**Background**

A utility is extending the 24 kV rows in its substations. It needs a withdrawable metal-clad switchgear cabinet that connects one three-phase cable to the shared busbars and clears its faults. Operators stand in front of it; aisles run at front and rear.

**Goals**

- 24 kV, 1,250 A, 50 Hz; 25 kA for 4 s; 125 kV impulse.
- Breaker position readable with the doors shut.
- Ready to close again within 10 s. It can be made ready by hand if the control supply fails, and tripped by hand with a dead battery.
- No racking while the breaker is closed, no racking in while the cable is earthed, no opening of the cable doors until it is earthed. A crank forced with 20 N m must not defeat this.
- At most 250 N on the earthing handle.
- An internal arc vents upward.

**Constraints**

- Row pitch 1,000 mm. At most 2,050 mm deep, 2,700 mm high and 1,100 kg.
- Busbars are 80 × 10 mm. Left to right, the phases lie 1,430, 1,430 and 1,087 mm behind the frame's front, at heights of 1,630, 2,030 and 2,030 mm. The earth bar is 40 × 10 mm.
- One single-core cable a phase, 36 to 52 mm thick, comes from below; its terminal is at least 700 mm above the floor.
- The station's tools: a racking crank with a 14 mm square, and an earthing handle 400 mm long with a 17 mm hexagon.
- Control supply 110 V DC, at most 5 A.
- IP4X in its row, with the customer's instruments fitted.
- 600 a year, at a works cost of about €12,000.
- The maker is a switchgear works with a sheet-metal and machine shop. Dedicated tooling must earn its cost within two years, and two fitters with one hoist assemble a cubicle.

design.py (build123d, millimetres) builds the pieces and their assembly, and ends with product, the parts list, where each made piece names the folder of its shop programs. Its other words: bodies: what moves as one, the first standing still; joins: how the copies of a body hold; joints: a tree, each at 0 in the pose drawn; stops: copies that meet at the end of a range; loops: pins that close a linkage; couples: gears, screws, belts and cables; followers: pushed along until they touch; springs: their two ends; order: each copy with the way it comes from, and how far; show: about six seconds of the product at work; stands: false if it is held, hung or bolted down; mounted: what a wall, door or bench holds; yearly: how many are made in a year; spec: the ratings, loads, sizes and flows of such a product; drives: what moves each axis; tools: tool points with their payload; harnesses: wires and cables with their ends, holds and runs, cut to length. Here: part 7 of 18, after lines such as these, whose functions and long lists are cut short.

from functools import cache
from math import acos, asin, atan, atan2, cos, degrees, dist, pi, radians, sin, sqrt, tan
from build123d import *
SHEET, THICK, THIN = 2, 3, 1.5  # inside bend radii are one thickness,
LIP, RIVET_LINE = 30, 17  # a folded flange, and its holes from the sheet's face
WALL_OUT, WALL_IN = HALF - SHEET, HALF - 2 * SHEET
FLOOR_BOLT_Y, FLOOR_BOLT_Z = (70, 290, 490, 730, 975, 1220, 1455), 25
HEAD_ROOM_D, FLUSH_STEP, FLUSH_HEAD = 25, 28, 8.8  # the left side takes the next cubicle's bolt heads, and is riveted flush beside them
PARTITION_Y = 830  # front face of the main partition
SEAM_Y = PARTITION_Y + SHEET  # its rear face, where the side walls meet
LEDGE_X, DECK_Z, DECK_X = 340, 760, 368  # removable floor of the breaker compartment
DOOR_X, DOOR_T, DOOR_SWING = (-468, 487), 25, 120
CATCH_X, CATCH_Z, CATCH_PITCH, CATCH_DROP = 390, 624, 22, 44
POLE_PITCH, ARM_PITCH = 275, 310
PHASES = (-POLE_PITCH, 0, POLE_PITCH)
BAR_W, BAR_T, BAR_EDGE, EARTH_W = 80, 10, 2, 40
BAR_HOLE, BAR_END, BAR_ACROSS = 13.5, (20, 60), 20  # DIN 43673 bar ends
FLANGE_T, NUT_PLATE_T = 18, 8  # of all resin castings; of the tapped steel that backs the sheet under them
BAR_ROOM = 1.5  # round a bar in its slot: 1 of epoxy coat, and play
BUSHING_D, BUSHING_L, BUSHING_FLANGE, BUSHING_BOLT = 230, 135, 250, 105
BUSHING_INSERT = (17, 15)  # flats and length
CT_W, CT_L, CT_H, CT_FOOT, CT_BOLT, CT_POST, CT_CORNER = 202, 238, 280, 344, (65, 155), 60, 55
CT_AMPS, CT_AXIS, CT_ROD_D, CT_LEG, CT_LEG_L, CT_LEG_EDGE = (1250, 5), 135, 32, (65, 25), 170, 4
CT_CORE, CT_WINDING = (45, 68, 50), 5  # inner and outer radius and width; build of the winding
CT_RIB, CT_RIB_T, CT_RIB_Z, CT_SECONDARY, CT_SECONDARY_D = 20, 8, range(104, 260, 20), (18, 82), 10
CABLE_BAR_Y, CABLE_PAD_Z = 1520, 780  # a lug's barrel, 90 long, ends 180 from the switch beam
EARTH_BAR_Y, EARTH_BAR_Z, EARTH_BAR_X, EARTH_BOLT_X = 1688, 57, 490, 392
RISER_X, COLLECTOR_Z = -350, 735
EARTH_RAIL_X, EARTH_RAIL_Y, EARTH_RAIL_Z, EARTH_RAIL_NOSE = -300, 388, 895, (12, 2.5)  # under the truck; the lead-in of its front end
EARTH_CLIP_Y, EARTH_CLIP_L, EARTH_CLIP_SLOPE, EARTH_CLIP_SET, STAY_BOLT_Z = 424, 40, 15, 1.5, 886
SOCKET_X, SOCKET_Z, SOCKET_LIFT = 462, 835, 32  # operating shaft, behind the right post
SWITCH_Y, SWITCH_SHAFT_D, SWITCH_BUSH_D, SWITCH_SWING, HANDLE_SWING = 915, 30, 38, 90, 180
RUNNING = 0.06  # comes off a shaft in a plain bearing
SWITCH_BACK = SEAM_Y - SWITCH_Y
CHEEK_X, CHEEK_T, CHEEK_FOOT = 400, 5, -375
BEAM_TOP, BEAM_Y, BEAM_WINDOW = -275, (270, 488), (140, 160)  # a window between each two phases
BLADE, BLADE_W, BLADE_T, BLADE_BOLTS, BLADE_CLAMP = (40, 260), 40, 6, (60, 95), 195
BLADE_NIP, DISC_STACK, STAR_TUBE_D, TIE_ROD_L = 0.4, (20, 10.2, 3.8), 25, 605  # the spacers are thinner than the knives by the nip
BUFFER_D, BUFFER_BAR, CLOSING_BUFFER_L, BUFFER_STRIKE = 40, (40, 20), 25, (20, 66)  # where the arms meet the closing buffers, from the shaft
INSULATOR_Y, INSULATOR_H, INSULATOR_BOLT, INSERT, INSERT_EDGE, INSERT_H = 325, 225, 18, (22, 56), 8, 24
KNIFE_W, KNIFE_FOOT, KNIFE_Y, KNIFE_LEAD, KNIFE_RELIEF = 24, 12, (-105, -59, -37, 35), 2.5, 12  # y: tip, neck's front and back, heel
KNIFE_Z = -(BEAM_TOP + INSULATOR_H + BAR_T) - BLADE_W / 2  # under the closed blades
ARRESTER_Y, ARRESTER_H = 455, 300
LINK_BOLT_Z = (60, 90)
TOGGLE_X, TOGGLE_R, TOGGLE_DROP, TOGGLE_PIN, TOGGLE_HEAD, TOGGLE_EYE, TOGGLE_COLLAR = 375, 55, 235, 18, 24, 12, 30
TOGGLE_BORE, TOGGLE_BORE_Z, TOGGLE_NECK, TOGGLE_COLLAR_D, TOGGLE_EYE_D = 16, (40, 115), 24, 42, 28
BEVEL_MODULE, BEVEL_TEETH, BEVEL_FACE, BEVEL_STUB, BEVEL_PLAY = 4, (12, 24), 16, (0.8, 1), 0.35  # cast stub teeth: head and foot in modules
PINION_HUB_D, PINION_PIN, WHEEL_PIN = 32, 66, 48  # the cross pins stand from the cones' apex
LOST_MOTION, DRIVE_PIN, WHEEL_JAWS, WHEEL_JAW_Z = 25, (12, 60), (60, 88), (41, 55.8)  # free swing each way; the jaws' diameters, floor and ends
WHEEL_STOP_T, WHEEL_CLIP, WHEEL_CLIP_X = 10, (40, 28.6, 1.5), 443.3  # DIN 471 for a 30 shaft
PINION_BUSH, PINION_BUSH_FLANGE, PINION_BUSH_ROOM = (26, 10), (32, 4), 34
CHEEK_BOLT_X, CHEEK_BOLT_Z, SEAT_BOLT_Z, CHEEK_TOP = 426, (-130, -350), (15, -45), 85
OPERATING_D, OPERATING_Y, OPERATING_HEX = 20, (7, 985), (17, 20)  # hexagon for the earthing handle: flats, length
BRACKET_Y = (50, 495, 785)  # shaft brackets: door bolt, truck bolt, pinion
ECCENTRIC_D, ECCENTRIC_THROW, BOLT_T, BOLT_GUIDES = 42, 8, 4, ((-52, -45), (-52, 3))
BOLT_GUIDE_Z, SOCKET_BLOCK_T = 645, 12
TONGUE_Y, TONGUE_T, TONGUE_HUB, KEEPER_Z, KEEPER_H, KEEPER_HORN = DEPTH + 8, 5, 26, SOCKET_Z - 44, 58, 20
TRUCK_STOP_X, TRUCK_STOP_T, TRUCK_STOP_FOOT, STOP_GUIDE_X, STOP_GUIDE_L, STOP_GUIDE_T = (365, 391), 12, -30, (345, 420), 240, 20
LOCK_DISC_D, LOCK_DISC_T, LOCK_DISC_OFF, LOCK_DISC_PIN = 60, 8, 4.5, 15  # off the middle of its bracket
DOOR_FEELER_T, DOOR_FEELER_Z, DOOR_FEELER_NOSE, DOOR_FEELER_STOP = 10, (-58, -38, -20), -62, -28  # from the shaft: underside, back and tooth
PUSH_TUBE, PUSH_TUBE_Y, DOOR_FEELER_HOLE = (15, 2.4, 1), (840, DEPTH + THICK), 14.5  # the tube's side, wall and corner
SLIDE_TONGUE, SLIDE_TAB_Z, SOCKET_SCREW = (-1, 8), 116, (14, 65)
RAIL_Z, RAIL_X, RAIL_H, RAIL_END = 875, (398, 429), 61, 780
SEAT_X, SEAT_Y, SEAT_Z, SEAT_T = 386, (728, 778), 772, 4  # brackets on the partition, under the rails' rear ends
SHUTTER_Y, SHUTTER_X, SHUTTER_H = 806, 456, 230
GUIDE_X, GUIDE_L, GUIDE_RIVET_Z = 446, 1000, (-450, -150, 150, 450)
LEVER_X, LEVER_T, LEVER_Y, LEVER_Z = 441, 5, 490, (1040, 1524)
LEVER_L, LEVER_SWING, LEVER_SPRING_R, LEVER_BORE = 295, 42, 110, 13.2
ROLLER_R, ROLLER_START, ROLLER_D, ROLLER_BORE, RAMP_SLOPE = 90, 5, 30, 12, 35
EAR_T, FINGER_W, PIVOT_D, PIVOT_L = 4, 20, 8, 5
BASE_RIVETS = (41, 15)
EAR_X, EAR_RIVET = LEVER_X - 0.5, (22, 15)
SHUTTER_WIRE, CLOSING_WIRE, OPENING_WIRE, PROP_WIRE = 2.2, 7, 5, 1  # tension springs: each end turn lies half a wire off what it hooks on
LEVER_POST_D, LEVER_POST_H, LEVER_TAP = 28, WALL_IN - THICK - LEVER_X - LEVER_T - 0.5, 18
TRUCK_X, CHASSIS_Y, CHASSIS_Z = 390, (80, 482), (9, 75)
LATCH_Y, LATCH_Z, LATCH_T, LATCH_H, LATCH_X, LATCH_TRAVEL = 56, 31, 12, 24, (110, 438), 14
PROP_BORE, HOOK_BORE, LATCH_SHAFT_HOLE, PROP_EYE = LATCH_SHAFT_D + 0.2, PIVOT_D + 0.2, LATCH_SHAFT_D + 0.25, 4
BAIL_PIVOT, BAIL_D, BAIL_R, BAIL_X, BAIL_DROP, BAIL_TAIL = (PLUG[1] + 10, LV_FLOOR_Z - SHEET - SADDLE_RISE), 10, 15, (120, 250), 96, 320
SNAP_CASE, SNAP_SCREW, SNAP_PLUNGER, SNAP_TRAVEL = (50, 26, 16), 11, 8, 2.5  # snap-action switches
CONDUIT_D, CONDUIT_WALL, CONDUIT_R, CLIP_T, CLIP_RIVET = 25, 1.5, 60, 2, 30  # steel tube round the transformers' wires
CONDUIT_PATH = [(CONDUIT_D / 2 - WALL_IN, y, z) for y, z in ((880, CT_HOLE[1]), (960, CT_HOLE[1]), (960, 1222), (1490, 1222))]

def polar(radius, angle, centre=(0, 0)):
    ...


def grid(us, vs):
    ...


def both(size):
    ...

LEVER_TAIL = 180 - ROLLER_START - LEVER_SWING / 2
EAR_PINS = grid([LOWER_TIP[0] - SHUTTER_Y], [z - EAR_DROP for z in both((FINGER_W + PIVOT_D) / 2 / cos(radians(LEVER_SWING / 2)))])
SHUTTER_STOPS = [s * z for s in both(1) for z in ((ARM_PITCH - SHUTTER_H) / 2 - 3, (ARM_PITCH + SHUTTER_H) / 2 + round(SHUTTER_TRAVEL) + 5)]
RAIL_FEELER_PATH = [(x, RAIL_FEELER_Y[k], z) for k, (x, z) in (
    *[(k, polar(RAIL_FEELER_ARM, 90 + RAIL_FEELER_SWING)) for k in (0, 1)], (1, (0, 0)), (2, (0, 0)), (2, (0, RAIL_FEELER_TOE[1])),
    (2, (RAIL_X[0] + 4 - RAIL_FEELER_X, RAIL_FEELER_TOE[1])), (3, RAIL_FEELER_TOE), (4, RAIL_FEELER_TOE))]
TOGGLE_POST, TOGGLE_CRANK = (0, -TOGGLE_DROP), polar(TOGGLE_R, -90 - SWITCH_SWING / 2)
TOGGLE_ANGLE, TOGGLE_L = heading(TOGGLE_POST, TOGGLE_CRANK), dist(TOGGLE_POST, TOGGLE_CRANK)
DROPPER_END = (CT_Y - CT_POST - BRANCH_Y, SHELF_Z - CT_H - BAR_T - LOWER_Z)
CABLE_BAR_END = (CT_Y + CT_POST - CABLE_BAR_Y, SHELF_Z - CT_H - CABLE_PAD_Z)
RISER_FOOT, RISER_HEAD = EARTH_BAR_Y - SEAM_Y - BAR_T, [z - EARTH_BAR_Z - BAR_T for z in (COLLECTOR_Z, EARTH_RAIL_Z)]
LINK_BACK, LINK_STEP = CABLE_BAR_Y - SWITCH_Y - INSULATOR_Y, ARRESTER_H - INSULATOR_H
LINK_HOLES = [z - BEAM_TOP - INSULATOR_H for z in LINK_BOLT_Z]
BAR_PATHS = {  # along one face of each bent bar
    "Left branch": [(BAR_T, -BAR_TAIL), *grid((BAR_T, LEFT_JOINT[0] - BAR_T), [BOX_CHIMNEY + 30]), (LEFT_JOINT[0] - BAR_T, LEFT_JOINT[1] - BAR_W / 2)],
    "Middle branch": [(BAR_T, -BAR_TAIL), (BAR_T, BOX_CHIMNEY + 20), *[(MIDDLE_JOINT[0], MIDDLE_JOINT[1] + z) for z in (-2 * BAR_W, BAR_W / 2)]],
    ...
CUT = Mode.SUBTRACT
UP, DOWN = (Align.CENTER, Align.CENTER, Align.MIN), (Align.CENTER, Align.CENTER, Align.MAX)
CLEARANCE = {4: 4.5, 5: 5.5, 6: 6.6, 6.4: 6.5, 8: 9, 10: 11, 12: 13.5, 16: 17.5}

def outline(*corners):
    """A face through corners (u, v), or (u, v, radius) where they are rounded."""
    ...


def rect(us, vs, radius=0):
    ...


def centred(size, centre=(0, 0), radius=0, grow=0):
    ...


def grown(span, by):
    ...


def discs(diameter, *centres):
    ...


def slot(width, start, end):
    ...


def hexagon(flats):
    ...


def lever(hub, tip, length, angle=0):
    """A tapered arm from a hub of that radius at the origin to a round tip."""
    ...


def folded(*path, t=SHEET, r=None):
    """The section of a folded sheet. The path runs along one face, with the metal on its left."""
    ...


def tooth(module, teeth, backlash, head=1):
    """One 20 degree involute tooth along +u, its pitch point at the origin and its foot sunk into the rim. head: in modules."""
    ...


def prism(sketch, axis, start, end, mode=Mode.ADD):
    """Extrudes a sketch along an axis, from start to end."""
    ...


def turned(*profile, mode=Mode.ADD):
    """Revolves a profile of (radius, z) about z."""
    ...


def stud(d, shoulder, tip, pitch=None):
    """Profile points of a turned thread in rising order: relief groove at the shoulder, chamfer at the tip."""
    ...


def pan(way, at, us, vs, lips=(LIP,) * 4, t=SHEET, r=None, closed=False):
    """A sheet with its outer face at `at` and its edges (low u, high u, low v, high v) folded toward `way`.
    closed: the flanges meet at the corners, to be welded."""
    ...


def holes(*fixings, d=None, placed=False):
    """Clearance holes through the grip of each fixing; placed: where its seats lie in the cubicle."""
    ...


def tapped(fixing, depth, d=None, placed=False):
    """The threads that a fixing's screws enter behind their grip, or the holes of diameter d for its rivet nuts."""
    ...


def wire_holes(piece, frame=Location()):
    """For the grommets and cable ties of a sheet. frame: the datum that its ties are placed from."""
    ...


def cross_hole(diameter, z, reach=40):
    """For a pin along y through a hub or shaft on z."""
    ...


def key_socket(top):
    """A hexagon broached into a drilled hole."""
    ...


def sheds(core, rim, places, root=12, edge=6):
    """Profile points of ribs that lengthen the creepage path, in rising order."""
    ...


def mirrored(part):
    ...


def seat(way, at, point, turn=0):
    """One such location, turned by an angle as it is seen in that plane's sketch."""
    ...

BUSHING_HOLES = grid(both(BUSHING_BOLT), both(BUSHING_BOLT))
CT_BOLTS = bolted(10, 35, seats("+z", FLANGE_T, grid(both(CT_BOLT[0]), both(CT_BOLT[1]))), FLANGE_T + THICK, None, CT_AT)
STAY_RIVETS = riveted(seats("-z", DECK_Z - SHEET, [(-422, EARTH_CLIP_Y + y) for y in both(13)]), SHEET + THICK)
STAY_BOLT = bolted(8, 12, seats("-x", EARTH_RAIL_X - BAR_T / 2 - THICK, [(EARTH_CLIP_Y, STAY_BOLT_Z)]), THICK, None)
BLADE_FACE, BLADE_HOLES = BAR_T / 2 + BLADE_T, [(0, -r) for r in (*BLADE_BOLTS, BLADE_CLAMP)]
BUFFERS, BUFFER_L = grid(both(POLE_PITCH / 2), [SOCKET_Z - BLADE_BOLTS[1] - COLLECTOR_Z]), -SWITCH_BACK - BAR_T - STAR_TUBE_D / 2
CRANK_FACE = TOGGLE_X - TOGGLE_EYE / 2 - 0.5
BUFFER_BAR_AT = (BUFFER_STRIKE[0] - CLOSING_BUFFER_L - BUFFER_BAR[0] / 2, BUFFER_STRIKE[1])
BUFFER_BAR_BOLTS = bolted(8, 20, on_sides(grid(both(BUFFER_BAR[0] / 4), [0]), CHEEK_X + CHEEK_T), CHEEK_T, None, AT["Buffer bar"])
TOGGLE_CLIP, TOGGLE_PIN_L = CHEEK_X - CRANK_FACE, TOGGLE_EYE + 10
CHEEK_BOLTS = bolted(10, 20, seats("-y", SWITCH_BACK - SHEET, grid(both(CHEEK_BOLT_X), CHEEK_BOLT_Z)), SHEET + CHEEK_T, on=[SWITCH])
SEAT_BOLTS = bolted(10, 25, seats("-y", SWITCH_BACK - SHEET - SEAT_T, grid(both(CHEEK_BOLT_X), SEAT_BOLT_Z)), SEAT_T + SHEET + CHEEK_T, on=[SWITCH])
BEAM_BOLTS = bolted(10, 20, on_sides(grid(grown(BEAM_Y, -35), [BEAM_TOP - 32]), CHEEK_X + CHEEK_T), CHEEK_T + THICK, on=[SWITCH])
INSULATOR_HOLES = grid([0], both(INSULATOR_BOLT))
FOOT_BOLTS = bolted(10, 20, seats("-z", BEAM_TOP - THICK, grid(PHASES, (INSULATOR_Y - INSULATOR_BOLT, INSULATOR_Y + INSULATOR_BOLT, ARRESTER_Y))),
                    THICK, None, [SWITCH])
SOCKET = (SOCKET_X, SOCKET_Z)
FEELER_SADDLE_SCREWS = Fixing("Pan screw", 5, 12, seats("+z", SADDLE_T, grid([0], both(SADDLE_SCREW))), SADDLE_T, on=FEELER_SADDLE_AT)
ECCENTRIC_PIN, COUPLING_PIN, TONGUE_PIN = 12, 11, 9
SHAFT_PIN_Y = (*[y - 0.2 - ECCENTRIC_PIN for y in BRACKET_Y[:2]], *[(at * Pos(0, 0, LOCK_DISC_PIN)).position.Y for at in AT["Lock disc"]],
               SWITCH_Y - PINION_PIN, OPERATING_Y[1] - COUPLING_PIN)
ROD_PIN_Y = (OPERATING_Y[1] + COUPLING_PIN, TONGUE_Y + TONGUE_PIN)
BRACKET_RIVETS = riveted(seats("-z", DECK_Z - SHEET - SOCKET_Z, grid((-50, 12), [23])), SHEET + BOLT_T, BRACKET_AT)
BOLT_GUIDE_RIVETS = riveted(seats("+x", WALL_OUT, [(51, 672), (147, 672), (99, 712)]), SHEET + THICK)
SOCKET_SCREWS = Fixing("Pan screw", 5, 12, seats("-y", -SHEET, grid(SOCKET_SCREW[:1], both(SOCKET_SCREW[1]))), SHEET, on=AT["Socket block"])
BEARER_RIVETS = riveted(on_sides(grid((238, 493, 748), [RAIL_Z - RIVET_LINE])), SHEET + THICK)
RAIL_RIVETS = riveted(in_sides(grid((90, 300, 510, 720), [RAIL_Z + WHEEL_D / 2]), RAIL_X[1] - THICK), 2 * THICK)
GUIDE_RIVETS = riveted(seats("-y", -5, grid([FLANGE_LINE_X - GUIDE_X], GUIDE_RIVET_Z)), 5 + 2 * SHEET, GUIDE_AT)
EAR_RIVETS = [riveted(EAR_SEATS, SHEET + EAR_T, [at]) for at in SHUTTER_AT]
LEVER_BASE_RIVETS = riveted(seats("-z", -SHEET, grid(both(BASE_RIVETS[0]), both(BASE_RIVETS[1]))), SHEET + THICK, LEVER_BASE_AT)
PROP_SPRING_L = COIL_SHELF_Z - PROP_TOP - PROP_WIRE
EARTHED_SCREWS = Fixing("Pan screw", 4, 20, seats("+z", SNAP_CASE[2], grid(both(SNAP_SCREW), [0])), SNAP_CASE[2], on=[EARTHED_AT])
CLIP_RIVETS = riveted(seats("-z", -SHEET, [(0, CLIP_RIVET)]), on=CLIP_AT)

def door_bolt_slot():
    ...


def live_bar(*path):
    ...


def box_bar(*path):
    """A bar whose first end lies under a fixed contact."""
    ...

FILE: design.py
def make_bushing():
    """Two sleeves, one in the other, on each side of a web that carries the busbar."""
    r, middle, reach = BUSHING_D / 2, FLANGE_T / 2, BUSHING_L + FLANGE_T / 2
    half = [(0, middle), (45, middle, 3), (47, reach - 10, 3), (54, reach - 10, 3), (56, middle, 5), (r - 12, middle, 5), (r - 10, reach, 3),
            (r - 2, reach, 4), (r, middle)]
    with BuildPart() as bushing:
        turned(*[(p[0], middle + p[1], *p[2:]) for p in half], *[(p[0], middle - p[1], *p[2:]) for p in half[::-1]])
        prism(centred((BUSHING_FLANGE, BUSHING_FLANGE), radius=15), "z", 0, FLANGE_T)
        for hole in BUSHING_HOLES:  # blind inserts under bosses, so that no earthed bolt stands toward the bars
            prism(discs(30, hole), "z", 0, FLANGE_T + 6)
            prism(Pos(hole) * hexagon(BUSHING_INSERT[0]), "z", 0, BUSHING_INSERT[1], CUT)
        prism(centred((BAR_T, BAR_W), radius=BAR_EDGE, grow=BAR_ROOM), "z", 0, FLANGE_T, CUT)
    return bushing.part


def make_bushing_insert():
    with BuildPart() as insert:
        prism(hexagon(BUSHING_INSERT[0]), "z", 0, BUSHING_INSERT[1])
        Hole(5)
    return insert.part


def make_dropper():
    """From the lower contact to the transformer's first terminal."""
    post, under = DROPPER_END
    with BuildPart() as bar:
        box_bar(*BAR_PATHS["Dropper"])
        prism(discs(BAR_HOLE, *grid(both(BAR_ACROSS), [post])), "z", under, under + BAR_T, CUT)
    return bar.part


def make_cable_bar():
    """From the transformer's second terminal down to the cable pad, a bar end 80."""
    post, top = CABLE_BAR_END
    with BuildPart() as bar:
        live_bar(*BAR_PATHS["Cable bar"])
        prism(discs(BAR_HOLE, *grid(both(BAR_ACROSS), [post])), "z", top - BAR_T, top, CUT)
        prism(discs(BAR_HOLE, *grid(both(BAR_ACROSS), BAR_END)), "y", 0, BAR_T, CUT)
        prism(discs(CLEARANCE[10], *[(0, SOCKET_Z + z - CABLE_PAD_Z) for z in LINK_BOLT_Z]), "y", 0, BAR_T, CUT)
    return bar.part


def transformer_post(y, top, mode=Mode.ADD):
    """A primary terminal: a flat bar that reaches down to the rod."""
    prism(centred(CT_LEG, (0, y), CT_LEG_EDGE), "z", top - CT_LEG_L, top, mode)


def core_ring(build=0, mode=Mode.ADD):
    revolve(Plane.XZ * rect(grown(CT_CORE[:2], build), both(CT_CORE[2] / 2 + build), build), Axis.Z, mode=mode)


def make_transformer_body():
    """Support-type current transformer, 1250/5 A: the resin round core, winding and primary."""
    with BuildPart() as body:
        prism(centred((CT_W, CT_L), radius=CT_CORNER, grow=-CT_RIB), "z", 0, CT_H)
        fillet(body.edges().group_by(Axis.Z)[-1], 12)
        prism(centred((CT_W, CT_FOOT), radius=12), "z", 0, FLANGE_T)
        for z in CT_RIB_Z:  # ribs: 500 of creepage from the head to the secondary terminals
            prism(centred((CT_W, CT_L), radius=CT_CORNER + CT_RIB), "z", z, z + CT_RIB_T)
        holes(CT_BOLTS)
        prism(discs(CT_SECONDARY_D, *grid(both(CT_SECONDARY[0]), [CT_SECONDARY[1]])), "y", -CT_L / 2, -CT_CORE[2] / 2, CUT)
        with Locations(seat("+y", 0, (0, CT_AXIS))):
            add(make_transformer_winding(), mode=CUT)
            add(make_transformer_core(), mode=CUT)
        for y in both(CT_POST):
            transformer_post(y, CT_H, CUT)
        prism(discs(CT_ROD_D, (0, CT_AXIS)), "y", *both(CT_POST), CUT)
    return body.part


def make_secondary_terminal():
    with BuildPart() as terminal:
        prism(discs(CT_SECONDARY_D), "z", 0, (CT_L - CT_CORE[2]) / 2 - CT_RIB - CT_WINDING)
        prism(discs(5), "z", 0, 12, CUT)
    return terminal.part


def make_transformer_terminal():
    with BuildPart() as terminal:
        transformer_post(0, 0)
        prism(discs(CT_ROD_D + 0.1, (0, CT_AXIS - CT_H)), "y", *both(CT_LEG[1]), CUT)
        prism(discs(12, *grid(both(BAR_ACROSS), [0])), "z", -26, 0, CUT)
    return terminal.part


def make_transformer_rod():
    """The single primary turn."""
    with BuildPart() as rod:
        Cylinder(CT_ROD_D / 2, 2 * CT_POST + CT_LEG[1])
    return rod.part


@cache
def make_transformer_core():
    with BuildPart() as core:
        core_ring()
    return core.part


@cache
def make_transformer_winding():
    """250 turns, parted where the mould's spacer holds the core."""
    with BuildPart() as winding:
        core_ring(CT_WINDING)
        prism(discs(6, polar(sum(CT_CORE[:2]) / 2, 20)), "z", 0, CT_CORE[2], CUT)
        core_ring(mode=CUT)
    return winding.part


def make_earth_bar():
    """A bar end 40 at each end takes the link to the next cubicle."""
    with BuildPart() as bar:
        Box(2 * EARTH_BAR_X, EARTH_W, BAR_T, align=UP)
        prism(discs(BAR_HOLE, *[(side * (EARTH_BAR_X - x), 0) for side in both(1) for x in BAR_END]), "z", 0, BAR_T, CUT)
        prism(discs(CLEARANCE[10], *grid((*both(EARTH_BOLT_X), RISER_X), [0])), "z", 0, BAR_T, CUT)
    return bar.part


def earth_bracket(width, hole):
    bolt = WALL_IN - EARTH_BOLT_X
    prism(folded((bolt + 18, 0), (0, 0), (0, 6 - EARTH_BAR_Z), t=THICK), "y", *both(width / 2))
    prism(discs(BAR_HOLE, *[(WALL_IN - EARTH_BAR_X + x, 0) for x in BAR_END]), "z", -THICK, 0, CUT)
    prism(discs(CLEARANCE[10], (bolt, 0)), "z", -THICK, 0, CUT)
    prism(discs(hole, (0, FLOOR_BOLT_Z - EARTH_BAR_Z)), "x", 0, THICK, CUT)


def make_earth_bar_bracket():
    with BuildPart() as bracket:
        earth_bracket(EARTH_W, CLEARANCE[10])
    return bracket.part


def make_left_earth_bracket():
    with BuildPart() as bracket:
        earth_bracket(2 * FLUSH_STEP + 22, HEAD_ROOM_D)
        prism(discs(CLEARANCE[6.4], *grid(both(FLUSH_STEP), [FLOOR_BOLT_Z - EARTH_BAR_Z])), "x", 0, THICK, CUT)
    return bracket.part


def make_earth_riser():
    with BuildPart() as bar:
        prism(folded(*BAR_PATHS["Earth riser"], t=BAR_T), "x", *both(EARTH_W / 2))
        prism(discs(CLEARANCE[10], *grid([0], RISER_HEAD)), "y", 0, BAR_T, CUT)
        prism(discs(CLEARANCE[10], (0, RISER_FOOT)), "z", 0, BAR_T, CUT)
    return bar.part


def make_earth_collector():
    """Takes the braid of each blade pair."""
    with BuildPart() as bar:
        prism(rect(both(EARTH_W / 2 - RISER_X), both(EARTH_W / 2)), "y", 0, BAR_T)
        prism(discs(CLEARANCE[10], *grid((RISER_X, *PHASES), [0])), "y", 0, BAR_T, CUT)
        prism(discs(10, *BUFFERS), "y", 0, BAR_T, CUT)
    return bar.part


def make_earth_rail():
    """Stands on edge under the truck, whose clip grips it from test to service; its foot lies under the riser."""
    (nose, _), (length, bevel) = BAR_PATHS["Earth rail"][0], EARTH_RAIL_NOSE
    with BuildPart() as bar:
        prism(folded(*BAR_PATHS["Earth rail"], t=BAR_T), "x", *both(EARTH_W / 2))
        for side in both(1):
            face = side * BAR_T / 2
            prism(outline((nose, face - side * bevel), (nose, face), (nose + length, face)), "x", *both(EARTH_W / 2), CUT)
        prism(discs(CLEARANCE[10], (0, EARTH_RAIL_X - RISER_X)), "y", 0, BAR_T, CUT)
        prism(discs(8, (STAY_BOLT_Z - EARTH_RAIL_Z, EARTH_CLIP_Y - SEAM_Y)), "z", *both(BAR_T / 2), CUT)
    return bar.part


def make_rail_stay():
    """Holds the earth rail's front end from the ledge, so that the deck slides out under it."""
    face = EARTH_RAIL_X - BAR_T / 2
    with BuildPart() as stay:
        prism(folded((-438, DECK_Z), (-400, DECK_Z), (face, STAY_BOLT_Z - 30), (face, STAY_BOLT_Z + 12), t=THICK), "y", *grown([EARTH_CLIP_Y] * 2, 26))
        holes(STAY_RIVETS, STAY_BOLT)
    return stay.part


# ================================================================ earthing switch
@cache
def make_right_switch_cheek():
    leg, end = 65, BEAM_Y[1]
    with BuildPart() as cheek:
        prism(folded((CHEEK_X, end), (CHEEK_X, SWITCH_BACK), (CHEEK_X + 42, SWITCH_BACK), t=CHEEK_T), "z", CHEEK_FOOT, CHEEK_TOP)
        prism(outline((SWITCH_BACK, CHEEK_FOOT), (end, CHEEK_FOOT, 10), (end, BEAM_TOP, 10), (leg, BEAM_TOP, 40), (leg, -30, 30), (-8, CHEEK_TOP, 15),
                      (SWITCH_BACK, CHEEK_TOP)), "x", CHEEK_X, WALL_IN, Mode.INTERSECT)
        prism(discs(SWITCH_BUSH_D), "x", CHEEK_X, CHEEK_X + CHEEK_T, CUT)
        prism(discs(CLEARANCE[12], TOGGLE_POST), "x", CHEEK_X, CHEEK_X + CHEEK_T, CUT)
        prism(discs(CLEARANCE[6], *grid(both(35), [-110]), (0, BEAM_TOP)), "x", CHEEK_X, CHEEK_X + CHEEK_T, CUT)  # tooling holes
        prism(discs(CLEARANCE[8], *[(BUFFER_BAR_AT[0] + y, BUFFER_BAR_AT[1]) for y in both(BUFFER_BAR[0] / 4)]), "x", CHEEK_X, CHEEK_X + CHEEK_T, CUT)
        holes(CHEEK_BOLTS, SEAT_BOLTS, BEAM_BOLTS)
    return cheek.part


def make_left_switch_cheek():
    return mirrored(make_right_switch_cheek())


def make_switch_beam():
    with BuildPart() as beam:
        pan("-z", BEAM_TOP, both(CHEEK_X), BEAM_Y, (50,) * 4, THICK)
        holes(BEAM_BOLTS, FOOT_BOLTS)
        for x in both(POLE_PITCH / 2):
            prism(centred(BEAM_WINDOW, (x, sum(BEAM_Y) / 2), 25), "z", BEAM_TOP - THICK, BEAM_TOP, CUT)
    return beam.part


def plain_shaft(diameter, start, end):
    r = diameter / 2
    turned((0, start), (r - 1, start), (r, start + 1), (r, end - 1), (r - 1, end), (0, end))


def tube(outside, bore, length, start=0):
    with BuildPart() as ring:
        turned((bore / 2, start), (outside / 2, start), (outside / 2, start + length), (bore / 2, start + length))
    return ring.part


def make_switch_shaft():
    with BuildPart() as shaft:
        plain_shaft(SWITCH_SHAFT_D - RUNNING, -CHEEK_X - 12, WHEEL_CLIP_X + 5.7)
        cross_hole(DRIVE_PIN[0], SOCKET_X - WHEEL_PIN)
        add(tube(*WHEEL_CLIP[:2], WHEEL_CLIP[2] + 0.1, WHEEL_CLIP_X - 0.05), mode=CUT)
    return shaft.part


def make_switch_bush():
    r = SWITCH_SHAFT_D / 2
    with BuildPart() as bush:
        turned((r, -6), (SWITCH_BUSH_D / 2, -6), (SWITCH_BUSH_D / 2, 0), (23, 0), (23, 4), (r, 4))
    return bush.part


def make_switch_spacer():
    return tube(SWITCH_BUSH_D, SWITCH_SHAFT_D + 1, CHEEK_X - 4.45 - CRANK_FACE)


def make_blade_hub():
    with BuildPart() as hub:
        prism(lever(25, 18, BLADE_BOLTS[1], -90), "x", *both(BAR_T / 2))
        prism(discs(SWITCH_SHAFT_D + 0.2), "x", *both(BAR_T / 2), CUT)
        prism(discs(CLEARANCE[10], *BLADE_HOLES[:2]), "x", *both(BAR_T / 2), CUT)
    return hub.part


def make_blade():
    with BuildPart() as blade:
        prism(rect(both(BLADE_W / 2), (-BLADE[1], -BLADE[0]), 8), "x", *both(BLADE_T / 2))
        prism(discs(CLEARANCE[10], *BLADE_HOLES), "x", *both(BLADE_T / 2), CUT)
    return blade.part


def make_blade_spacer():
    """The disc springs close the open blades onto it; on the knife it is loose, and the knife takes their force."""
    return tube(20, CLEARANCE[10], BAR_T - BLADE_NIP)


def make_disc_spring_stack():
    """Four discs in series, 5.4 free: 735 N at the clamp bolt, 370 N on each face of the knife."""
    return tube(*DISC_STACK)


def make_star_tube():
    """Two tubes of 396 mm2 short the three blade pairs, so the braids carry only what flows to earth, and share it."""
    return tube(STAR_TUBE_D, CLEARANCE[10], POLE_PITCH - 2 * BLADE_FACE)


def make_buffer():
    """Takes the opening switch at a star tube."""
    with BuildPart() as buffer:
        turned((0, 1 - BAR_T), (5, 1 - BAR_T), (5, 0), (BUFFER_D / 2, 0), (BUFFER_D / 2, BUFFER_L, 4), (0, BUFFER_L))
    return buffer.part


def make_closing_buffer():
    """Two stop the closing switch: 28 J within 5 degrees, at 4.5 kN each. The toggle springs then hold the arms on them."""
    with BuildPart() as buffer:
        turned((0, -15), (5, -15), (5, 0), (BUFFER_D / 2, 0), (BUFFER_D / 2, CLOSING_BUFFER_L, 4), (0, CLOSING_BUFFER_L))
    return buffer.part


def make_buffer_arm():
    """Welded on the switch shaft between two phases."""
    face, middle = BUFFER_STRIKE
    closed = outline((-18, 14), (face, middle - 24, 5), (face, middle + 17, 2), (face + 16, middle + 17, 8), (face + 18, 30, 20), (20, -12))
    with BuildPart() as arm:
        prism(discs(50), "x", *both(BAR_T))
        prism(Rot(0, 0, -SWITCH_SWING) * closed, "x", *both(BAR_T))
        prism(discs(SWITCH_SHAFT_D + 0.2), "x", *both(BAR_T), CUT)
    return arm.part


def make_buffer_bar():
    """Ties the cheeks, and carries the closing buffers; their blow bends it with 220 MPa."""
    with BuildPart() as bar:
        Box(2 * CHEEK_X, *BUFFER_BAR)
        prism(discs(10, *[(x, 0) for x, _ in BUFFERS]), "y", 0, BUFFER_BAR[0] / 2, CUT)
        tapped(BUFFER_BAR_BOLTS, 20)
    return bar.part


def make_knife_contact():
    """The blades close on both faces of its fin, whose lower edge is bevelled at 30 degrees to lead them on."""
    (tip, front, back, heel), (low, high), face = KNIFE_Y, (KNIFE_Z, KNIFE_Z + BLADE_W), BAR_T / 2
    relief = front - KNIFE_RELIEF / 2
    with BuildPart() as knife:
        prism(outline((tip, low), (relief, low), (front, 0), (heel, 0), (heel, KNIFE_FOOT), (back, KNIFE_FOOT, KNIFE_RELIEF / 2), (back, high, 12),
                      (tip, high, 12)), "x", -face, face)
        prism(slot(KNIFE_RELIEF, (relief, 0), (relief, low + 2)), "x", -face, face, CUT)
        for side in both(1):
            prism(outline((side * (face - KNIFE_LEAD), low), (side * face, low), (side * face, low + KNIFE_LEAD / tan(radians(30)))), "y", tip, relief, CUT)
        prism(rect(both(KNIFE_W / 2), (front, heel)), "z", 0, KNIFE_FOOT)
        prism(discs(CLEARANCE[10], *INSULATOR_HOLES), "z", 0, KNIFE_FOOT, CUT)
    return knife.part


def make_earthing_link():
    """From the knife over the arrester to the cable bar."""
    with BuildPart() as link:
        prism(folded(*BAR_PATHS["Earthing link"], t=BAR_T), "x", *both(EARTH_W / 2))
        prism(discs(CLEARANCE[10], *INSULATOR_HOLES, (0, ARRESTER_Y - INSULATOR_Y)), "z", 0, LINK_STEP + BAR_T, CUT)
        prism(discs(CLEARANCE[10], *grid([0], LINK_HOLES)), "y", LINK_BACK - BAR_T, LINK_BACK, CUT)
    return link.part


def make_post_insulator():
    core = 38
    with BuildPart() as post:
        turned((0, 0), (core, 0), *sheds(core, 60, range(32, 200, 23)), (core, INSULATOR_H, 4), (0, INSULATOR_H))
        for z in (0, INSULATOR_H - INSERT_H):
            prism(centred(INSERT, radius=INSERT_EDGE), "z", z, z + INSERT_H, CUT)
    return post.part


def make_insulator_insert():
    with BuildPart() as insert:
        prism(centred(INSERT, radius=INSERT_EDGE), "z", 0, INSERT_H)
        prism(discs(10, *INSULATOR_HOLES), "z", 0, INSERT_H, CUT)
    return insert.part


def make_surge_arrester():
    core = 30
    with BuildPart() as arrester:
        turned((5, 0), (core, 0), *sheds(core, 50, range(30, 280, 30), 12, 4), (core, ARRESTER_H), (5, ARRESTER_H), (5, ARRESTER_H - 20),
               (0, ARRESTER_H - 20), (0, 20), (5, 20))
    return arrester.part


def make_toggle_crank():
    with BuildPart() as crank:
        prism(lever(25, 16, TOGGLE_R), "z", 0, BAR_T)
        prism(discs(SWITCH_SHAFT_D + 0.2), "z", 0, BAR_T, CUT)
        prism(discs(12, (TOGGLE_R, 0)), "z", 0, BAR_T, CUT)
    return crank.part

def make_toggle_pin():
    """Screwed into the crank; it carries the toggle rod's eye."""
    journal, head = TOGGLE_PIN / 2 - 0.1, TOGGLE_HEAD / 2
    with BuildPart() as pin:
        turned((0, -BAR_T), *stud(12, 0, -BAR_T), (journal, 0), (journal, TOGGLE_EYE + 1), (head, TOGGLE_EYE + 1), (head, TOGGLE_PIN_L), (0, TOGGLE_PIN_L))
        key_socket(TOGGLE_PIN_L)
    return pin.part


def make_toggle_post():
    journal, clip = TOGGLE_PIN / 2 - 0.05, TOGGLE_CLIP
    with BuildPart() as post:
        turned((0, -20), *stud(12, 0, -20), (14, 0), (14, clip - TOGGLE_EYE - 1), (journal, clip - TOGGLE_EYE - 1), (journal, clip + 4), (0, clip + 4))
        clip_groove(12, clip)
    return post.part


def toggle_end(stem, length):
    """An eye, the collar that seats the spring, and a stem along z."""
    eye, rim = TOGGLE_EYE_D / 2, TOGGLE_COLLAR_D / 2
    turned((0, -eye), (eye, -eye, 10), (eye, TOGGLE_NECK), (rim, TOGGLE_NECK), (rim, TOGGLE_COLLAR), (stem / 2, TOGGLE_COLLAR), (stem / 2, length), (0, length))
    for side in both(1):
        prism(rect(both(rim), (-eye, TOGGLE_NECK)), "x", side * TOGGLE_EYE / 2, side * rim, CUT)
    prism(discs(TOGGLE_PIN), "x", *both(TOGGLE_EYE), CUT)


def make_toggle_sleeve():
    with BuildPart() as sleeve:
        toggle_end(26, TOGGLE_BORE_Z[1])
        prism(discs(TOGGLE_BORE), "z", *TOGGLE_BORE_Z, CUT)
    return sleeve.part


def make_toggle_rod():
    with BuildPart() as rod:
        toggle_end(TOGGLE_BORE - 0.2, 135)
    return rod.part


def make_toggle_spring():
    """Wire 6, 14 coils, 190 free: 1150 N as fitted, 1600 N at dead centre."""
    return tube(40, 28, TOGGLE_L - 2 * TOGGLE_COLLAR)


def bevel_point(teeth, mate, height, short=0):
    """(radius, z) at a height over the pitch cone, in modules, and so far short of the heel. The cone's apex is the origin."""
    cone = degrees(atan(teeth / mate))
    heel = BEVEL_MODULE * teeth / 2 / sin(radians(cone))
    return polar(height * BEVEL_MODULE * (1 - short / heel), -cone, polar(heel - short, 90 - cone))


def bevel_gear(teeth, mate, hub_d, hub_end, bore, phase):
    """Straight bevel gear with its hub toward +z. Its teeth end on the back cone, where the wax die parts."""
    cone, heel, (head, foot) = degrees(atan(teeth / mate)), dist((0, 0), bevel_point(teeth, mate, 0)), BEVEL_STUB
    ends = [Rot(0, cone, 0) * Pos(0, 0, reach) * tooth(BEVEL_MODULE * reach / heel, teeth / cos(radians(cone)), BEVEL_PLAY * reach / heel, head)
            for reach in (heel - BEVEL_FACE, heel + 1)]
    with BuildPart() as one:
        loft(ends, ruled=True)
    front, beyond = [bevel_point(teeth, mate, -foot, short) for short in (BEVEL_FACE + 0.5, -2)]
    rim, back = [bevel_point(teeth, mate, height) for height in (2 * head, -2 * foot)]
    with BuildPart() as gear:
        turned((0, front[1]), front, beyond, (beyond[0], hub_end), (0, hub_end))
        with PolarLocations(0, teeth, phase):
            add(one.part)
        turned((bore / 2, 0), (rim[0], 0), rim, back, (hub_d / 2, back[1]), (hub_d / 2, hub_end), (bore / 2, hub_end), mode=Mode.INTERSECT)
    return gear.part


def bevel_pinion_casting(bore, face_stock=0):
    return bevel_gear(*BEVEL_TEETH, PINION_HUB_D, SWITCH_Y - PARTITION_Y - PINION_BUSH_FLANGE[1] - 0.2 + face_stock, bore, 0)


def make_bevel_pinion():
    """Hardened and tempered: opening the switch takes 130 N m, and 350 MPa at the teeth's roots."""
    blank = bevel_pinion_casting(OPERATING_D)
    with BuildPart() as pinion:
        add(blank)
        cross_hole(8, PINION_PIN)
    return pinion.part


def jaw(angle, inside, outside):
    """A sector of a ring about +u. Its flanks lie against the drive pin when that stands at this angle to either side."""
    apex = (DRIVE_PIN[0] / 2 / sin(radians(angle)), 0)
    return outline(apex, polar(outside, -angle, apex), (outside, 0), polar(outside, angle, apex)) & discs(outside) - discs(inside)


def make_bevel_wheel(bore=SWITCH_SHAFT_D):
    """Loose on the switch shaft. Its two jaws push the drive pin to the toggles' dead centre; from there the springs throw the blades
    ahead of the handle, either way. The larger jaw also meets the wheel stop."""
    blank = bevel_gear(*BEVEL_TEETH[::-1], WHEEL_JAWS[1], WHEEL_JAW_Z[1], bore, 180 / BEVEL_TEETH[1])
    small, large = [jaw(90 - LOST_MOTION, DRIVE_PIN[0], d) for d in (WHEEL_JAWS[0], WHEEL_JAWS[1] + 2)]
    with BuildPart() as wheel:
        add(blank)
        prism(discs(2 * WHEEL_JAWS[1]) - large - Rot(0, 0, 180) * small, "z", *WHEEL_JAW_Z, CUT)
    return wheel.part


def make_wheel_stop():
    """Welded on the right cheek, it ends the handle's half turn."""
    angle = 90 + LOST_MOTION - SWITCH_SWING / 2
    apex, outside = (-DRIVE_PIN[0] / 2 / sin(radians(angle)), 0), WHEEL_JAWS[1] + 4
    with BuildPart() as stop:
        prism(outline(apex, polar(outside, -angle, apex), (outside, 0), polar(outside, angle, apex)) & discs(outside) - discs(WHEEL_JAWS[0] + 4),
              "z", 0, WHEEL_STOP_T)
    return stop.part


def make_wheel_circlip():
    with BuildPart() as clip:
        add(tube(*WHEEL_CLIP))
        prism(rect((0, WHEEL_CLIP[0]), both(2)), "z", 0, WHEEL_CLIP[2], CUT)
    return clip.part


def flanged_bush(bore, outside, length, flange, thickness):
    """It lies in its seat below z = 0."""
    with BuildPart() as bush:
        turned((bore / 2, -length), (outside / 2, -length), (outside / 2, 0), (flange / 2, 0), (flange / 2, thickness), (bore / 2, thickness))
    return bush.part


def make_drive_pin():
    """The ridges beside its grooves grip the shaft; they are drawn as a band over the middle third, pressed home."""
    d, length = DRIVE_PIN
    with BuildPart() as pin:
        add(make_cross_pin(d, length))
        Cylinder(d / 2 + 0.03, length / 3)
    return pin.part


def make_pinion_bush():
    """Bears the operating shaft right in front of the pinion, and takes the pinion's thrust."""
    return flanged_bush(OPERATING_D, *PINION_BUSH, *PINION_BUSH_FLANGE)


# ================================================================ operating shaft and interlocks
def make_operating_shaft():
    (start, end), (flats, length) = OPERATING_Y, OPERATING_HEX
    with BuildPart() as shaft:
        prism(discs(OPERATING_D - RUNNING), "z", length, end - start)
        prism(hexagon(flats), "z", 0, length)
        for y in SHAFT_PIN_Y:
            cross_hole(8, y - start)
    return shaft.part


def make_shaft_coupling():
    with BuildPart() as sleeve:
        add(tube(30, OPERATING_D + 0.1, 4 * COUPLING_PIN, -2 * COUPLING_PIN))
        cross_hole(8, -COUPLING_PIN)
        cross_hole(4, COUPLING_PIN)
    return sleeve.part


def make_lock_rod():
    """Insulating, since it passes the cable bars."""
    with BuildPart() as rod:
        prism(discs(OPERATING_D), "z", 0, TONGUE_Y + 14 - OPERATING_Y[1])
        for y in ROD_PIN_Y:
            cross_hole(4, y - OPERATING_Y[1])
    return rod.part


def make_lock_tongue():
    """Hangs behind the rear door's keeper until the cable is earthed."""
    with BuildPart() as tongue:
        prism(lever(TONGUE_HUB / 2, 8, 13, 90), "z", 0, TONGUE_T)
        prism(discs(TONGUE_HUB), "z", 0, 14)
        prism(discs(OPERATING_D + 0.1), "z", 0, 14, CUT)
        cross_hole(4, TONGUE_PIN)
    return tongue.part


def make_shaft_bracket():
    foot = DECK_Z - SOCKET_Z
    with BuildPart() as bracket:
        prism(folded((0, 26), (0, foot), (38, foot), t=BOLT_T), "x", -66, 24)
        prism(rect((-66, -40), (0, RAIL_Z - THICK - SOCKET_Z)), "y", 0, BOLT_T)  # stands under the rail, which takes a forced handle
        prism(discs(OPERATING_D + 0.2), "y", 0, BOLT_T, CUT)
        prism(discs(6, *BOLT_GUIDES), "y", 0, BOLT_T, CUT)
        holes(BRACKET_RIVETS)
        prism(rect(both(DOOR_FEELER_T / 2 + 0.3), grown(DOOR_FEELER_Z[::2], 0.3)), "y", 0, BOLT_T, CUT)
    return bracket.part


def make_eccentric():
    with BuildPart() as eccentric:
        prism(discs(ECCENTRIC_D, (0, -ECCENTRIC_THROW)), "z", 0, PIVOT_L)
        prism(discs(30), "z", PIVOT_L, ECCENTRIC_PIN + 7)
        prism(discs(OPERATING_D), "z", 0, ECCENTRIC_PIN + 7, CUT)
        cross_hole(8, ECCENTRIC_PIN)
    return eccentric.part


def bolt_fork():
    """The part of a locking bolt that straddles the eccentric and slides on two screws."""
    prism(outline((-64, -71), (-36, -71), (-36, -37), (18, -37), (18, 20), (-64, 20)), "y", -BOLT_T, 0)
    prism(rect((-32, 18), grown((-ECCENTRIC_THROW,) * 2, ECCENTRIC_D / 2 + 0.1)), "y", -BOLT_T, 0, CUT)
    for x, z in BOLT_GUIDES:
        prism(slot(PIVOT_D + 0.2, (x, z), (x, z - 2 * ECCENTRIC_THROW)), "y", -BOLT_T, 0, CUT)


def make_door_bolt():
    x, tip = CATCH_X - SOCKET_X, CATCH_Z - CATCH_DROP - 11.5 - SOCKET_Z
    with BuildPart() as bolt:
        prism(outline((x - 10, tip, 4), (x + 10, tip, 4), (x + 10, 20), (x - 10, 20, 4)), "y", -BOLT_T, 0)
        bolt_fork()
        edge, low = x - 10, BOLT_GUIDE_Z + THICK - SOCKET_Z  # the earthed switch's plunger lies in this recess until the bolt rises
        prism(outline((edge, low - 8), (edge + SNAP_TRAVEL, low), (edge + SNAP_TRAVEL, low + 18), (edge, low + 22)), "y", -BOLT_T, 0, CUT)
    return bolt.part


def make_truck_bolt():
    """Lifts the truck stop as the cable is earthed."""
    with BuildPart() as bolt:
        prism(rect((TRUCK_STOP_X[0] - SOCKET_X - 5, -56), (TRUCK_STOP_FOOT - 5, 0), 4), "y", -BOLT_T, 0)
        bolt_fork()
    return bolt.part


def make_truck_stop():
    """Rises behind the chassis' side flange: the earthed truck can be drawn out, but not racked in. 20 N m at the crank bend it with 165 MPa."""
    with BuildPart() as stop:
        prism(rect(TRUCK_STOP_X, (TRUCK_STOP_FOOT, RAIL_Z + CHASSIS_Z[0] - 2 - SOCKET_Z), 1), "y", *both(TRUCK_STOP_T / 2))
    return stop.part


def make_stop_guide():
    """Welded under the right rail, which it gives the lead screw's thrust on the truck stop."""
    (inner, outer), half, jaw = STOP_GUIDE_X, STOP_GUIDE_L / 2, TRUCK_STOP_T / 2 + 0.3
    with BuildPart() as guide:
        prism(outline((inner, -35, 15), (RAIL_X[0], -half, 5), (outer, -half, 5), (outer, half, 5), (RAIL_X[0], half, 5), (inner, 35, 15)),
              "z", -STOP_GUIDE_T, 0)
        prism(rect((TRUCK_STOP_X[0] - 1, outer), both(jaw)), "z", -STOP_GUIDE_T, 0, CUT)
        prism(rect((TRUCK_STOP_X[1] + 3, outer), (0, jaw + 11)), "z", -STOP_GUIDE_T, 0, CUT)  # passes the truck bolt and its bracket
    return guide.part


def make_lock_disc():
    """Its slot faces the door feeler's tooth when the cable is earthed."""
    with BuildPart() as disc:
        turned((OPERATING_D / 2, 0), (LOCK_DISC_D / 2, 0), (LOCK_DISC_D / 2, LOCK_DISC_T), (15, LOCK_DISC_T), (15, LOCK_DISC_PIN + 7),
               (OPERATING_D / 2, LOCK_DISC_PIN + 7))
        prism(slot(DOOR_FEELER_T + 2, (0, 2 - DOOR_FEELER_Z[2]), (0, LOCK_DISC_D)), "z", 0, LOCK_DISC_T, CUT)
        cross_hole(8, LOCK_DISC_PIN)
    return disc.part


def make_door_feeler():
    """A shut cable door holds its tooth behind the lock disc. As the door opens, a spring draws the tooth in, and the earth stays on."""
    (under, back, top), (low, high), faces = DOOR_FEELER_Z, grown([DOOR_FEELER_NOSE] * 2, DOOR_FEELER_T / 2), both(DOOR_FEELER_T / 2)
    tip, tooth_y, horn = SHEET - DOOR_T - BRACKET_Y[0] - BOLT_T / 2, LOCK_DISC_OFF + LOCK_DISC_T + 2, BOLT_T / 2 + PROP_SPRING_L + PROP_WIRE
    with BuildPart() as feeler:
        prism(outline((tip, low, 1), (-19, low, 3), (-10, under, 3), (horn, under), (horn, under - 10, 1), (horn + 12, under - 10, 3),
                      (horn + 12, under + 11, 3), (tooth_y + 22, under + 11, 5), (tooth_y + 22, top, 3), (tooth_y, top, 1), (tooth_y, back, 2),
                      (DOOR_FEELER_STOP, back, 3), (DOOR_FEELER_STOP, high), (tip, high, 1)), "x", *faces)
        prism(discs(PROP_EYE, (horn + 5, under - 5)), "x", *faces, CUT)
    return feeler.part


def make_push_tube():
    """Insulating; it reaches from the rear door feeler to the door's keeper."""
    (side, wall, corner), length = PUSH_TUBE, PUSH_TUBE_Y[1] - PUSH_TUBE_Y[0]
    with BuildPart() as rod:
        prism(centred((side, side), radius=corner), "z", 0, length)
        prism(centred((side, side), grow=-wall), "z", 0, length, CUT)
    return rod.part


def bent_round(path, radius, outside, bore=0):
    with BuildPart() as rod:
        with BuildLine() as centre:
            FilletPolyline(*path, radius=radius)
        with BuildSketch(Plane(path[0], z_dir=Vector(path[1]) - Vector(path[0]))):
            Circle(outside / 2)
            if bore:
                Circle(bore / 2, mode=CUT)
        sweep(path=centre.wire())
    return rod.part


def make_rail_feeler():
    """As the truck leaves test, its side turns this rod, whose front finger swings over the socket slide and keeps the earthing socket shut."""
    return bent_round(RAIL_FEELER_PATH, BAIL_R, BAIL_D)


def make_conduit():
    return bent_round(CONDUIT_PATH, CONDUIT_R, CONDUIT_D, CONDUIT_D - 2 * CONDUIT_WALL)


def make_conduit_clip():
    r = CONDUIT_D / 2
    with BuildPart() as clip:
        prism(discs(CONDUIT_D + 2 * CLIP_T, (0, r)) & rect(both(CONDUIT_D), (r, 2 * CONDUIT_D)), "x", *both(10))
        prism(folded((r, r + 1), (r, 0), (CLIP_RIVET + 10, 0), t=CLIP_T), "x", *both(10))
        prism(discs(CONDUIT_D, (0, r)), "x", *both(10), CUT)
        holes(CLIP_RIVETS)
    return clip.part


def make_bolt_guide():
    with BuildPart() as guide:
        prism(folded((CATCH_X - 44, BOLT_GUIDE_Z), (WALL_IN, BOLT_GUIDE_Z), (WALL_IN, DECK_Z - LIP - 3), t=THICK), "y", 34, 164)
        prism(door_bolt_slot(), "z", BOLT_GUIDE_Z, BOLT_GUIDE_Z + THICK, CUT)
        holes(BOLT_GUIDE_RIVETS)
        tapped(EARTHED_SCREWS, THICK, placed=True)
        wire_holes("Bolt guide")
    return guide.part


def make_socket_block():
    """Guides the earthing handle onto the shaft, and the slide that covers it."""
    with BuildPart() as block:
        prism(centred((42, 146), radius=4), "y", 0, SOCKET_BLOCK_T)
        prism(rect(both(16.2), (-22, SOCKET_LIFT + 20), 2), "y", 0, SHEET + 0.4, CUT)
        prism(discs(26), "y", 0, SOCKET_BLOCK_T, CUT)
        tapped(SOCKET_SCREWS, SOCKET_BLOCK_T)
        prism(rect(grown(SLIDE_TONGUE, 0.5), (0, SLIDE_TAB_Z)), "y", 0, SHEET + 0.4, CUT)
        prism(discs(DOOR_FEELER_HOLE, (0, DOOR_FEELER_NOSE)), "y", 0, SOCKET_BLOCK_T, CUT)
    return block.part


def make_socket_slide():
    """Lifted by its front tab; it falls shut. Away from test, the rail feeler stands over the tab on its tongue."""
    sill = -(SOCKET_LIFT + SHEET) / 2
    with BuildPart() as slide:
        prism(folded((-12, sill), (SHEET, sill), (SHEET, 0)), "x", *both(12))
        prism(rect(both(16), (sill + 6, 20), 2), "y", 0, SHEET)
        prism(folded((16, SLIDE_TAB_Z), (0, SLIDE_TAB_Z), (0, 0)), "x", *SLIDE_TONGUE)
    return slide.part


# ================================================================ rails and shutters
def latch_slot():
    prism(centred((LATCH_T + 0.6, LATCH_H + 4), (LATCH_Y, RAIL_Z + LATCH_Z)), "x", RAIL_X[1] - THICK, RAIL_X[1] + THICK, CUT)


@cache
def bearer():
    web, shelf = RAIL_X[1] + THICK, RAIL_Z + THICK
    with BuildPart() as bearer:
        prism(folded((WALL_IN, RAIL_Z - 32), (WALL_IN, shelf), (web, shelf), (web, RAIL_Z + RAIL_H), t=THICK), "y", LIP + 2, RAIL_END)
        latch_slot()
        holes(BEARER_RIVETS, RAIL_RIVETS)
    return bearer.part


def make_right_bearer():
    with BuildPart() as right:
        add(bearer())
        tapped(FEELER_SADDLE_SCREWS, THICK, placed=True)
    return right.part


def make_left_bearer():
    with BuildPart() as left:
        add(mirrored(bearer()))
        wire_holes("Left bearer")
    return left.part


@cache
def make_right_rail():
    """A channel: its upper flange keeps the truck from tipping."""
    (edge, web), low, high = RAIL_X, RAIL_Z - THICK, RAIL_Z + RAIL_H + THICK
    with BuildPart() as rail:
        prism(folded((edge, low), (web, low), (web, high), (edge, high), t=THICK), "y", 1, RAIL_END)
        latch_slot()
        holes(RAIL_RIVETS)
    return rail.part


def make_left_rail():
    return mirrored(make_right_rail())


@cache
def rail_seat():
    """Carries a rail's rear end, where the truck stands in service. It is bolted through the partition to a switch cheek."""
    top, back = RAIL_Z - THICK, CHEEK_BOLT_X + 15
    with BuildPart() as bracket:
        prism(folded((back, PARTITION_Y), (SEAT_X, PARTITION_Y), (SEAT_X, SEAT_Y[1] + SEAT_T), t=SEAT_T), "z", SEAT_Z, top - 2 * SEAT_T)
        prism(outline((SEAT_Y[0], top - 30), (SEAT_Y[1] + SEAT_T, SEAT_Z), (SEAT_Y[1] + SEAT_T, top - 15), (SEAT_Y[0], top - 15)),
              "x", SEAT_X, SEAT_X + SEAT_T)
        prism(folded((RAIL_X[1] - 9, top), (SEAT_X, top), (SEAT_X, top - 20), t=SEAT_T), "y", *SEAT_Y)
        holes(SEAT_BOLTS, placed=True)
    return bracket.part


def make_right_rail_seat():
    """Its wing holds the pinion's bush."""
    with BuildPart() as bracket:
        add(rail_seat())
        prism(rect((CHEEK_BOLT_X + 7, SOCKET_X + 25), (SOCKET_Z - 27, RAIL_Z - THICK - 2 * SEAT_T), 5), "y", PARTITION_Y - SEAT_T, PARTITION_Y)
        prism(discs(PINION_BUSH[0], SOCKET), "y", PARTITION_Y - SEAT_T, PARTITION_Y, CUT)
    return bracket.part


def make_left_rail_seat():
    return mirrored(rail_seat())


def make_shutter():
    """Its leading edge is at +z; a lip stiffens the other one."""
    with BuildPart() as shutter:
        prism(rect(both(SHUTTER_X), both(SHUTTER_H / 2)), "y", 0, SHEET)
        prism(rect(both(EAR_X - 12), (-SHUTTER_H / 2, 6 - SHUTTER_H / 2)), "y", 0, SHEET, CUT)
        prism(folded((-14, -SHUTTER_H / 2), (SHEET, -SHUTTER_H / 2), (SHEET, 0)), "x", *both(EAR_X - 15))
        holes(EAR_RIVETS[0])
    return shutter.part


@cache
def make_right_shutter_ear():
    """Hangs from the shutter; the lever's finger runs between its two pins."""
    (pin, low), half = EAR_PINS[0], EAR_RIVET[1] + 13
    front, back, foot = pin - 12, pin + 22, low - 10
    with BuildPart() as ear:
        prism(folded((0, front), (0, 0), (-EAR_RIVET[0] - 13, 0), t=EAR_T), "z", *both(half))
        prism(outline((front, -half), (front, foot, 8), (back, foot, 8), (back, -half)), "x", -EAR_T, 0)
        prism(discs(CLEARANCE[6.4], *grid([-EAR_RIVET[0]], both(EAR_RIVET[1]))), "y", -EAR_T, 0, CUT)
        prism(discs(PIVOT_D, *EAR_PINS), "x", -EAR_T, 0, CUT)
    return ear.part


def make_left_shutter_ear():
    return mirrored(make_right_shutter_ear())


def make_shutter_guide():
    face, groove = SHUTTER_Y - PARTITION_Y, SHUTTER_X - GUIDE_X + 0.4
    with BuildPart() as guide:
        prism(outline((0, -LIP), (16, -LIP), (16, -5), (45, -5), (45, 0), (10, 0), (10, -14), (0, -14)), "z", *both(GUIDE_L / 2))
        prism(rect((0, groove), grown((face, face + SHEET), 0.3)), "z", *both(GUIDE_L / 2), CUT)
        prism(discs(6, *grid([6], SHUTTER_STOPS)), "y", -LIP, -14, CUT)
        holes(GUIDE_RIVETS)
    return guide.part


def make_lever_base():
    with BuildPart() as base:
        prism(rect(both(BASE_RIVETS[0] + 14), both(BASE_RIVETS[1] + 14), 5), "z", 0, THICK)
        prism(discs(16.2), "z", 0, THICK, CUT)
        holes(LEVER_BASE_RIVETS)
    return base.part


def make_lever_post():
    top = LEVER_POST_H
    with BuildPart() as post:
        turned((0, -2.5), (8, -2.5), (8, 0), (LEVER_POST_D / 2, 0), (LEVER_POST_D / 2, top), (5, top), (5, top - LEVER_TAP), (0, top - LEVER_TAP))
    return post.part


@cache
def make_shutter_lever():
    faces = both(LEVER_T / 2)
    with BuildPart() as arm:
        prism(lever(20, FINGER_W / 2, LEVER_L - 50), "z", *faces)
        prism(rect((0, LEVER_L + 12), both(FINGER_W / 2), 4), "z", *faces)
        prism(lever(20, 14, ROLLER_R, LEVER_TAIL), "z", *faces)
        prism(discs(LEVER_BORE), "z", *faces, CUT)
        prism(discs(10, (LEVER_SPRING_R, 0), polar(ROLLER_R, LEVER_TAIL)), "z", *faces, CUT)
    return arm.part
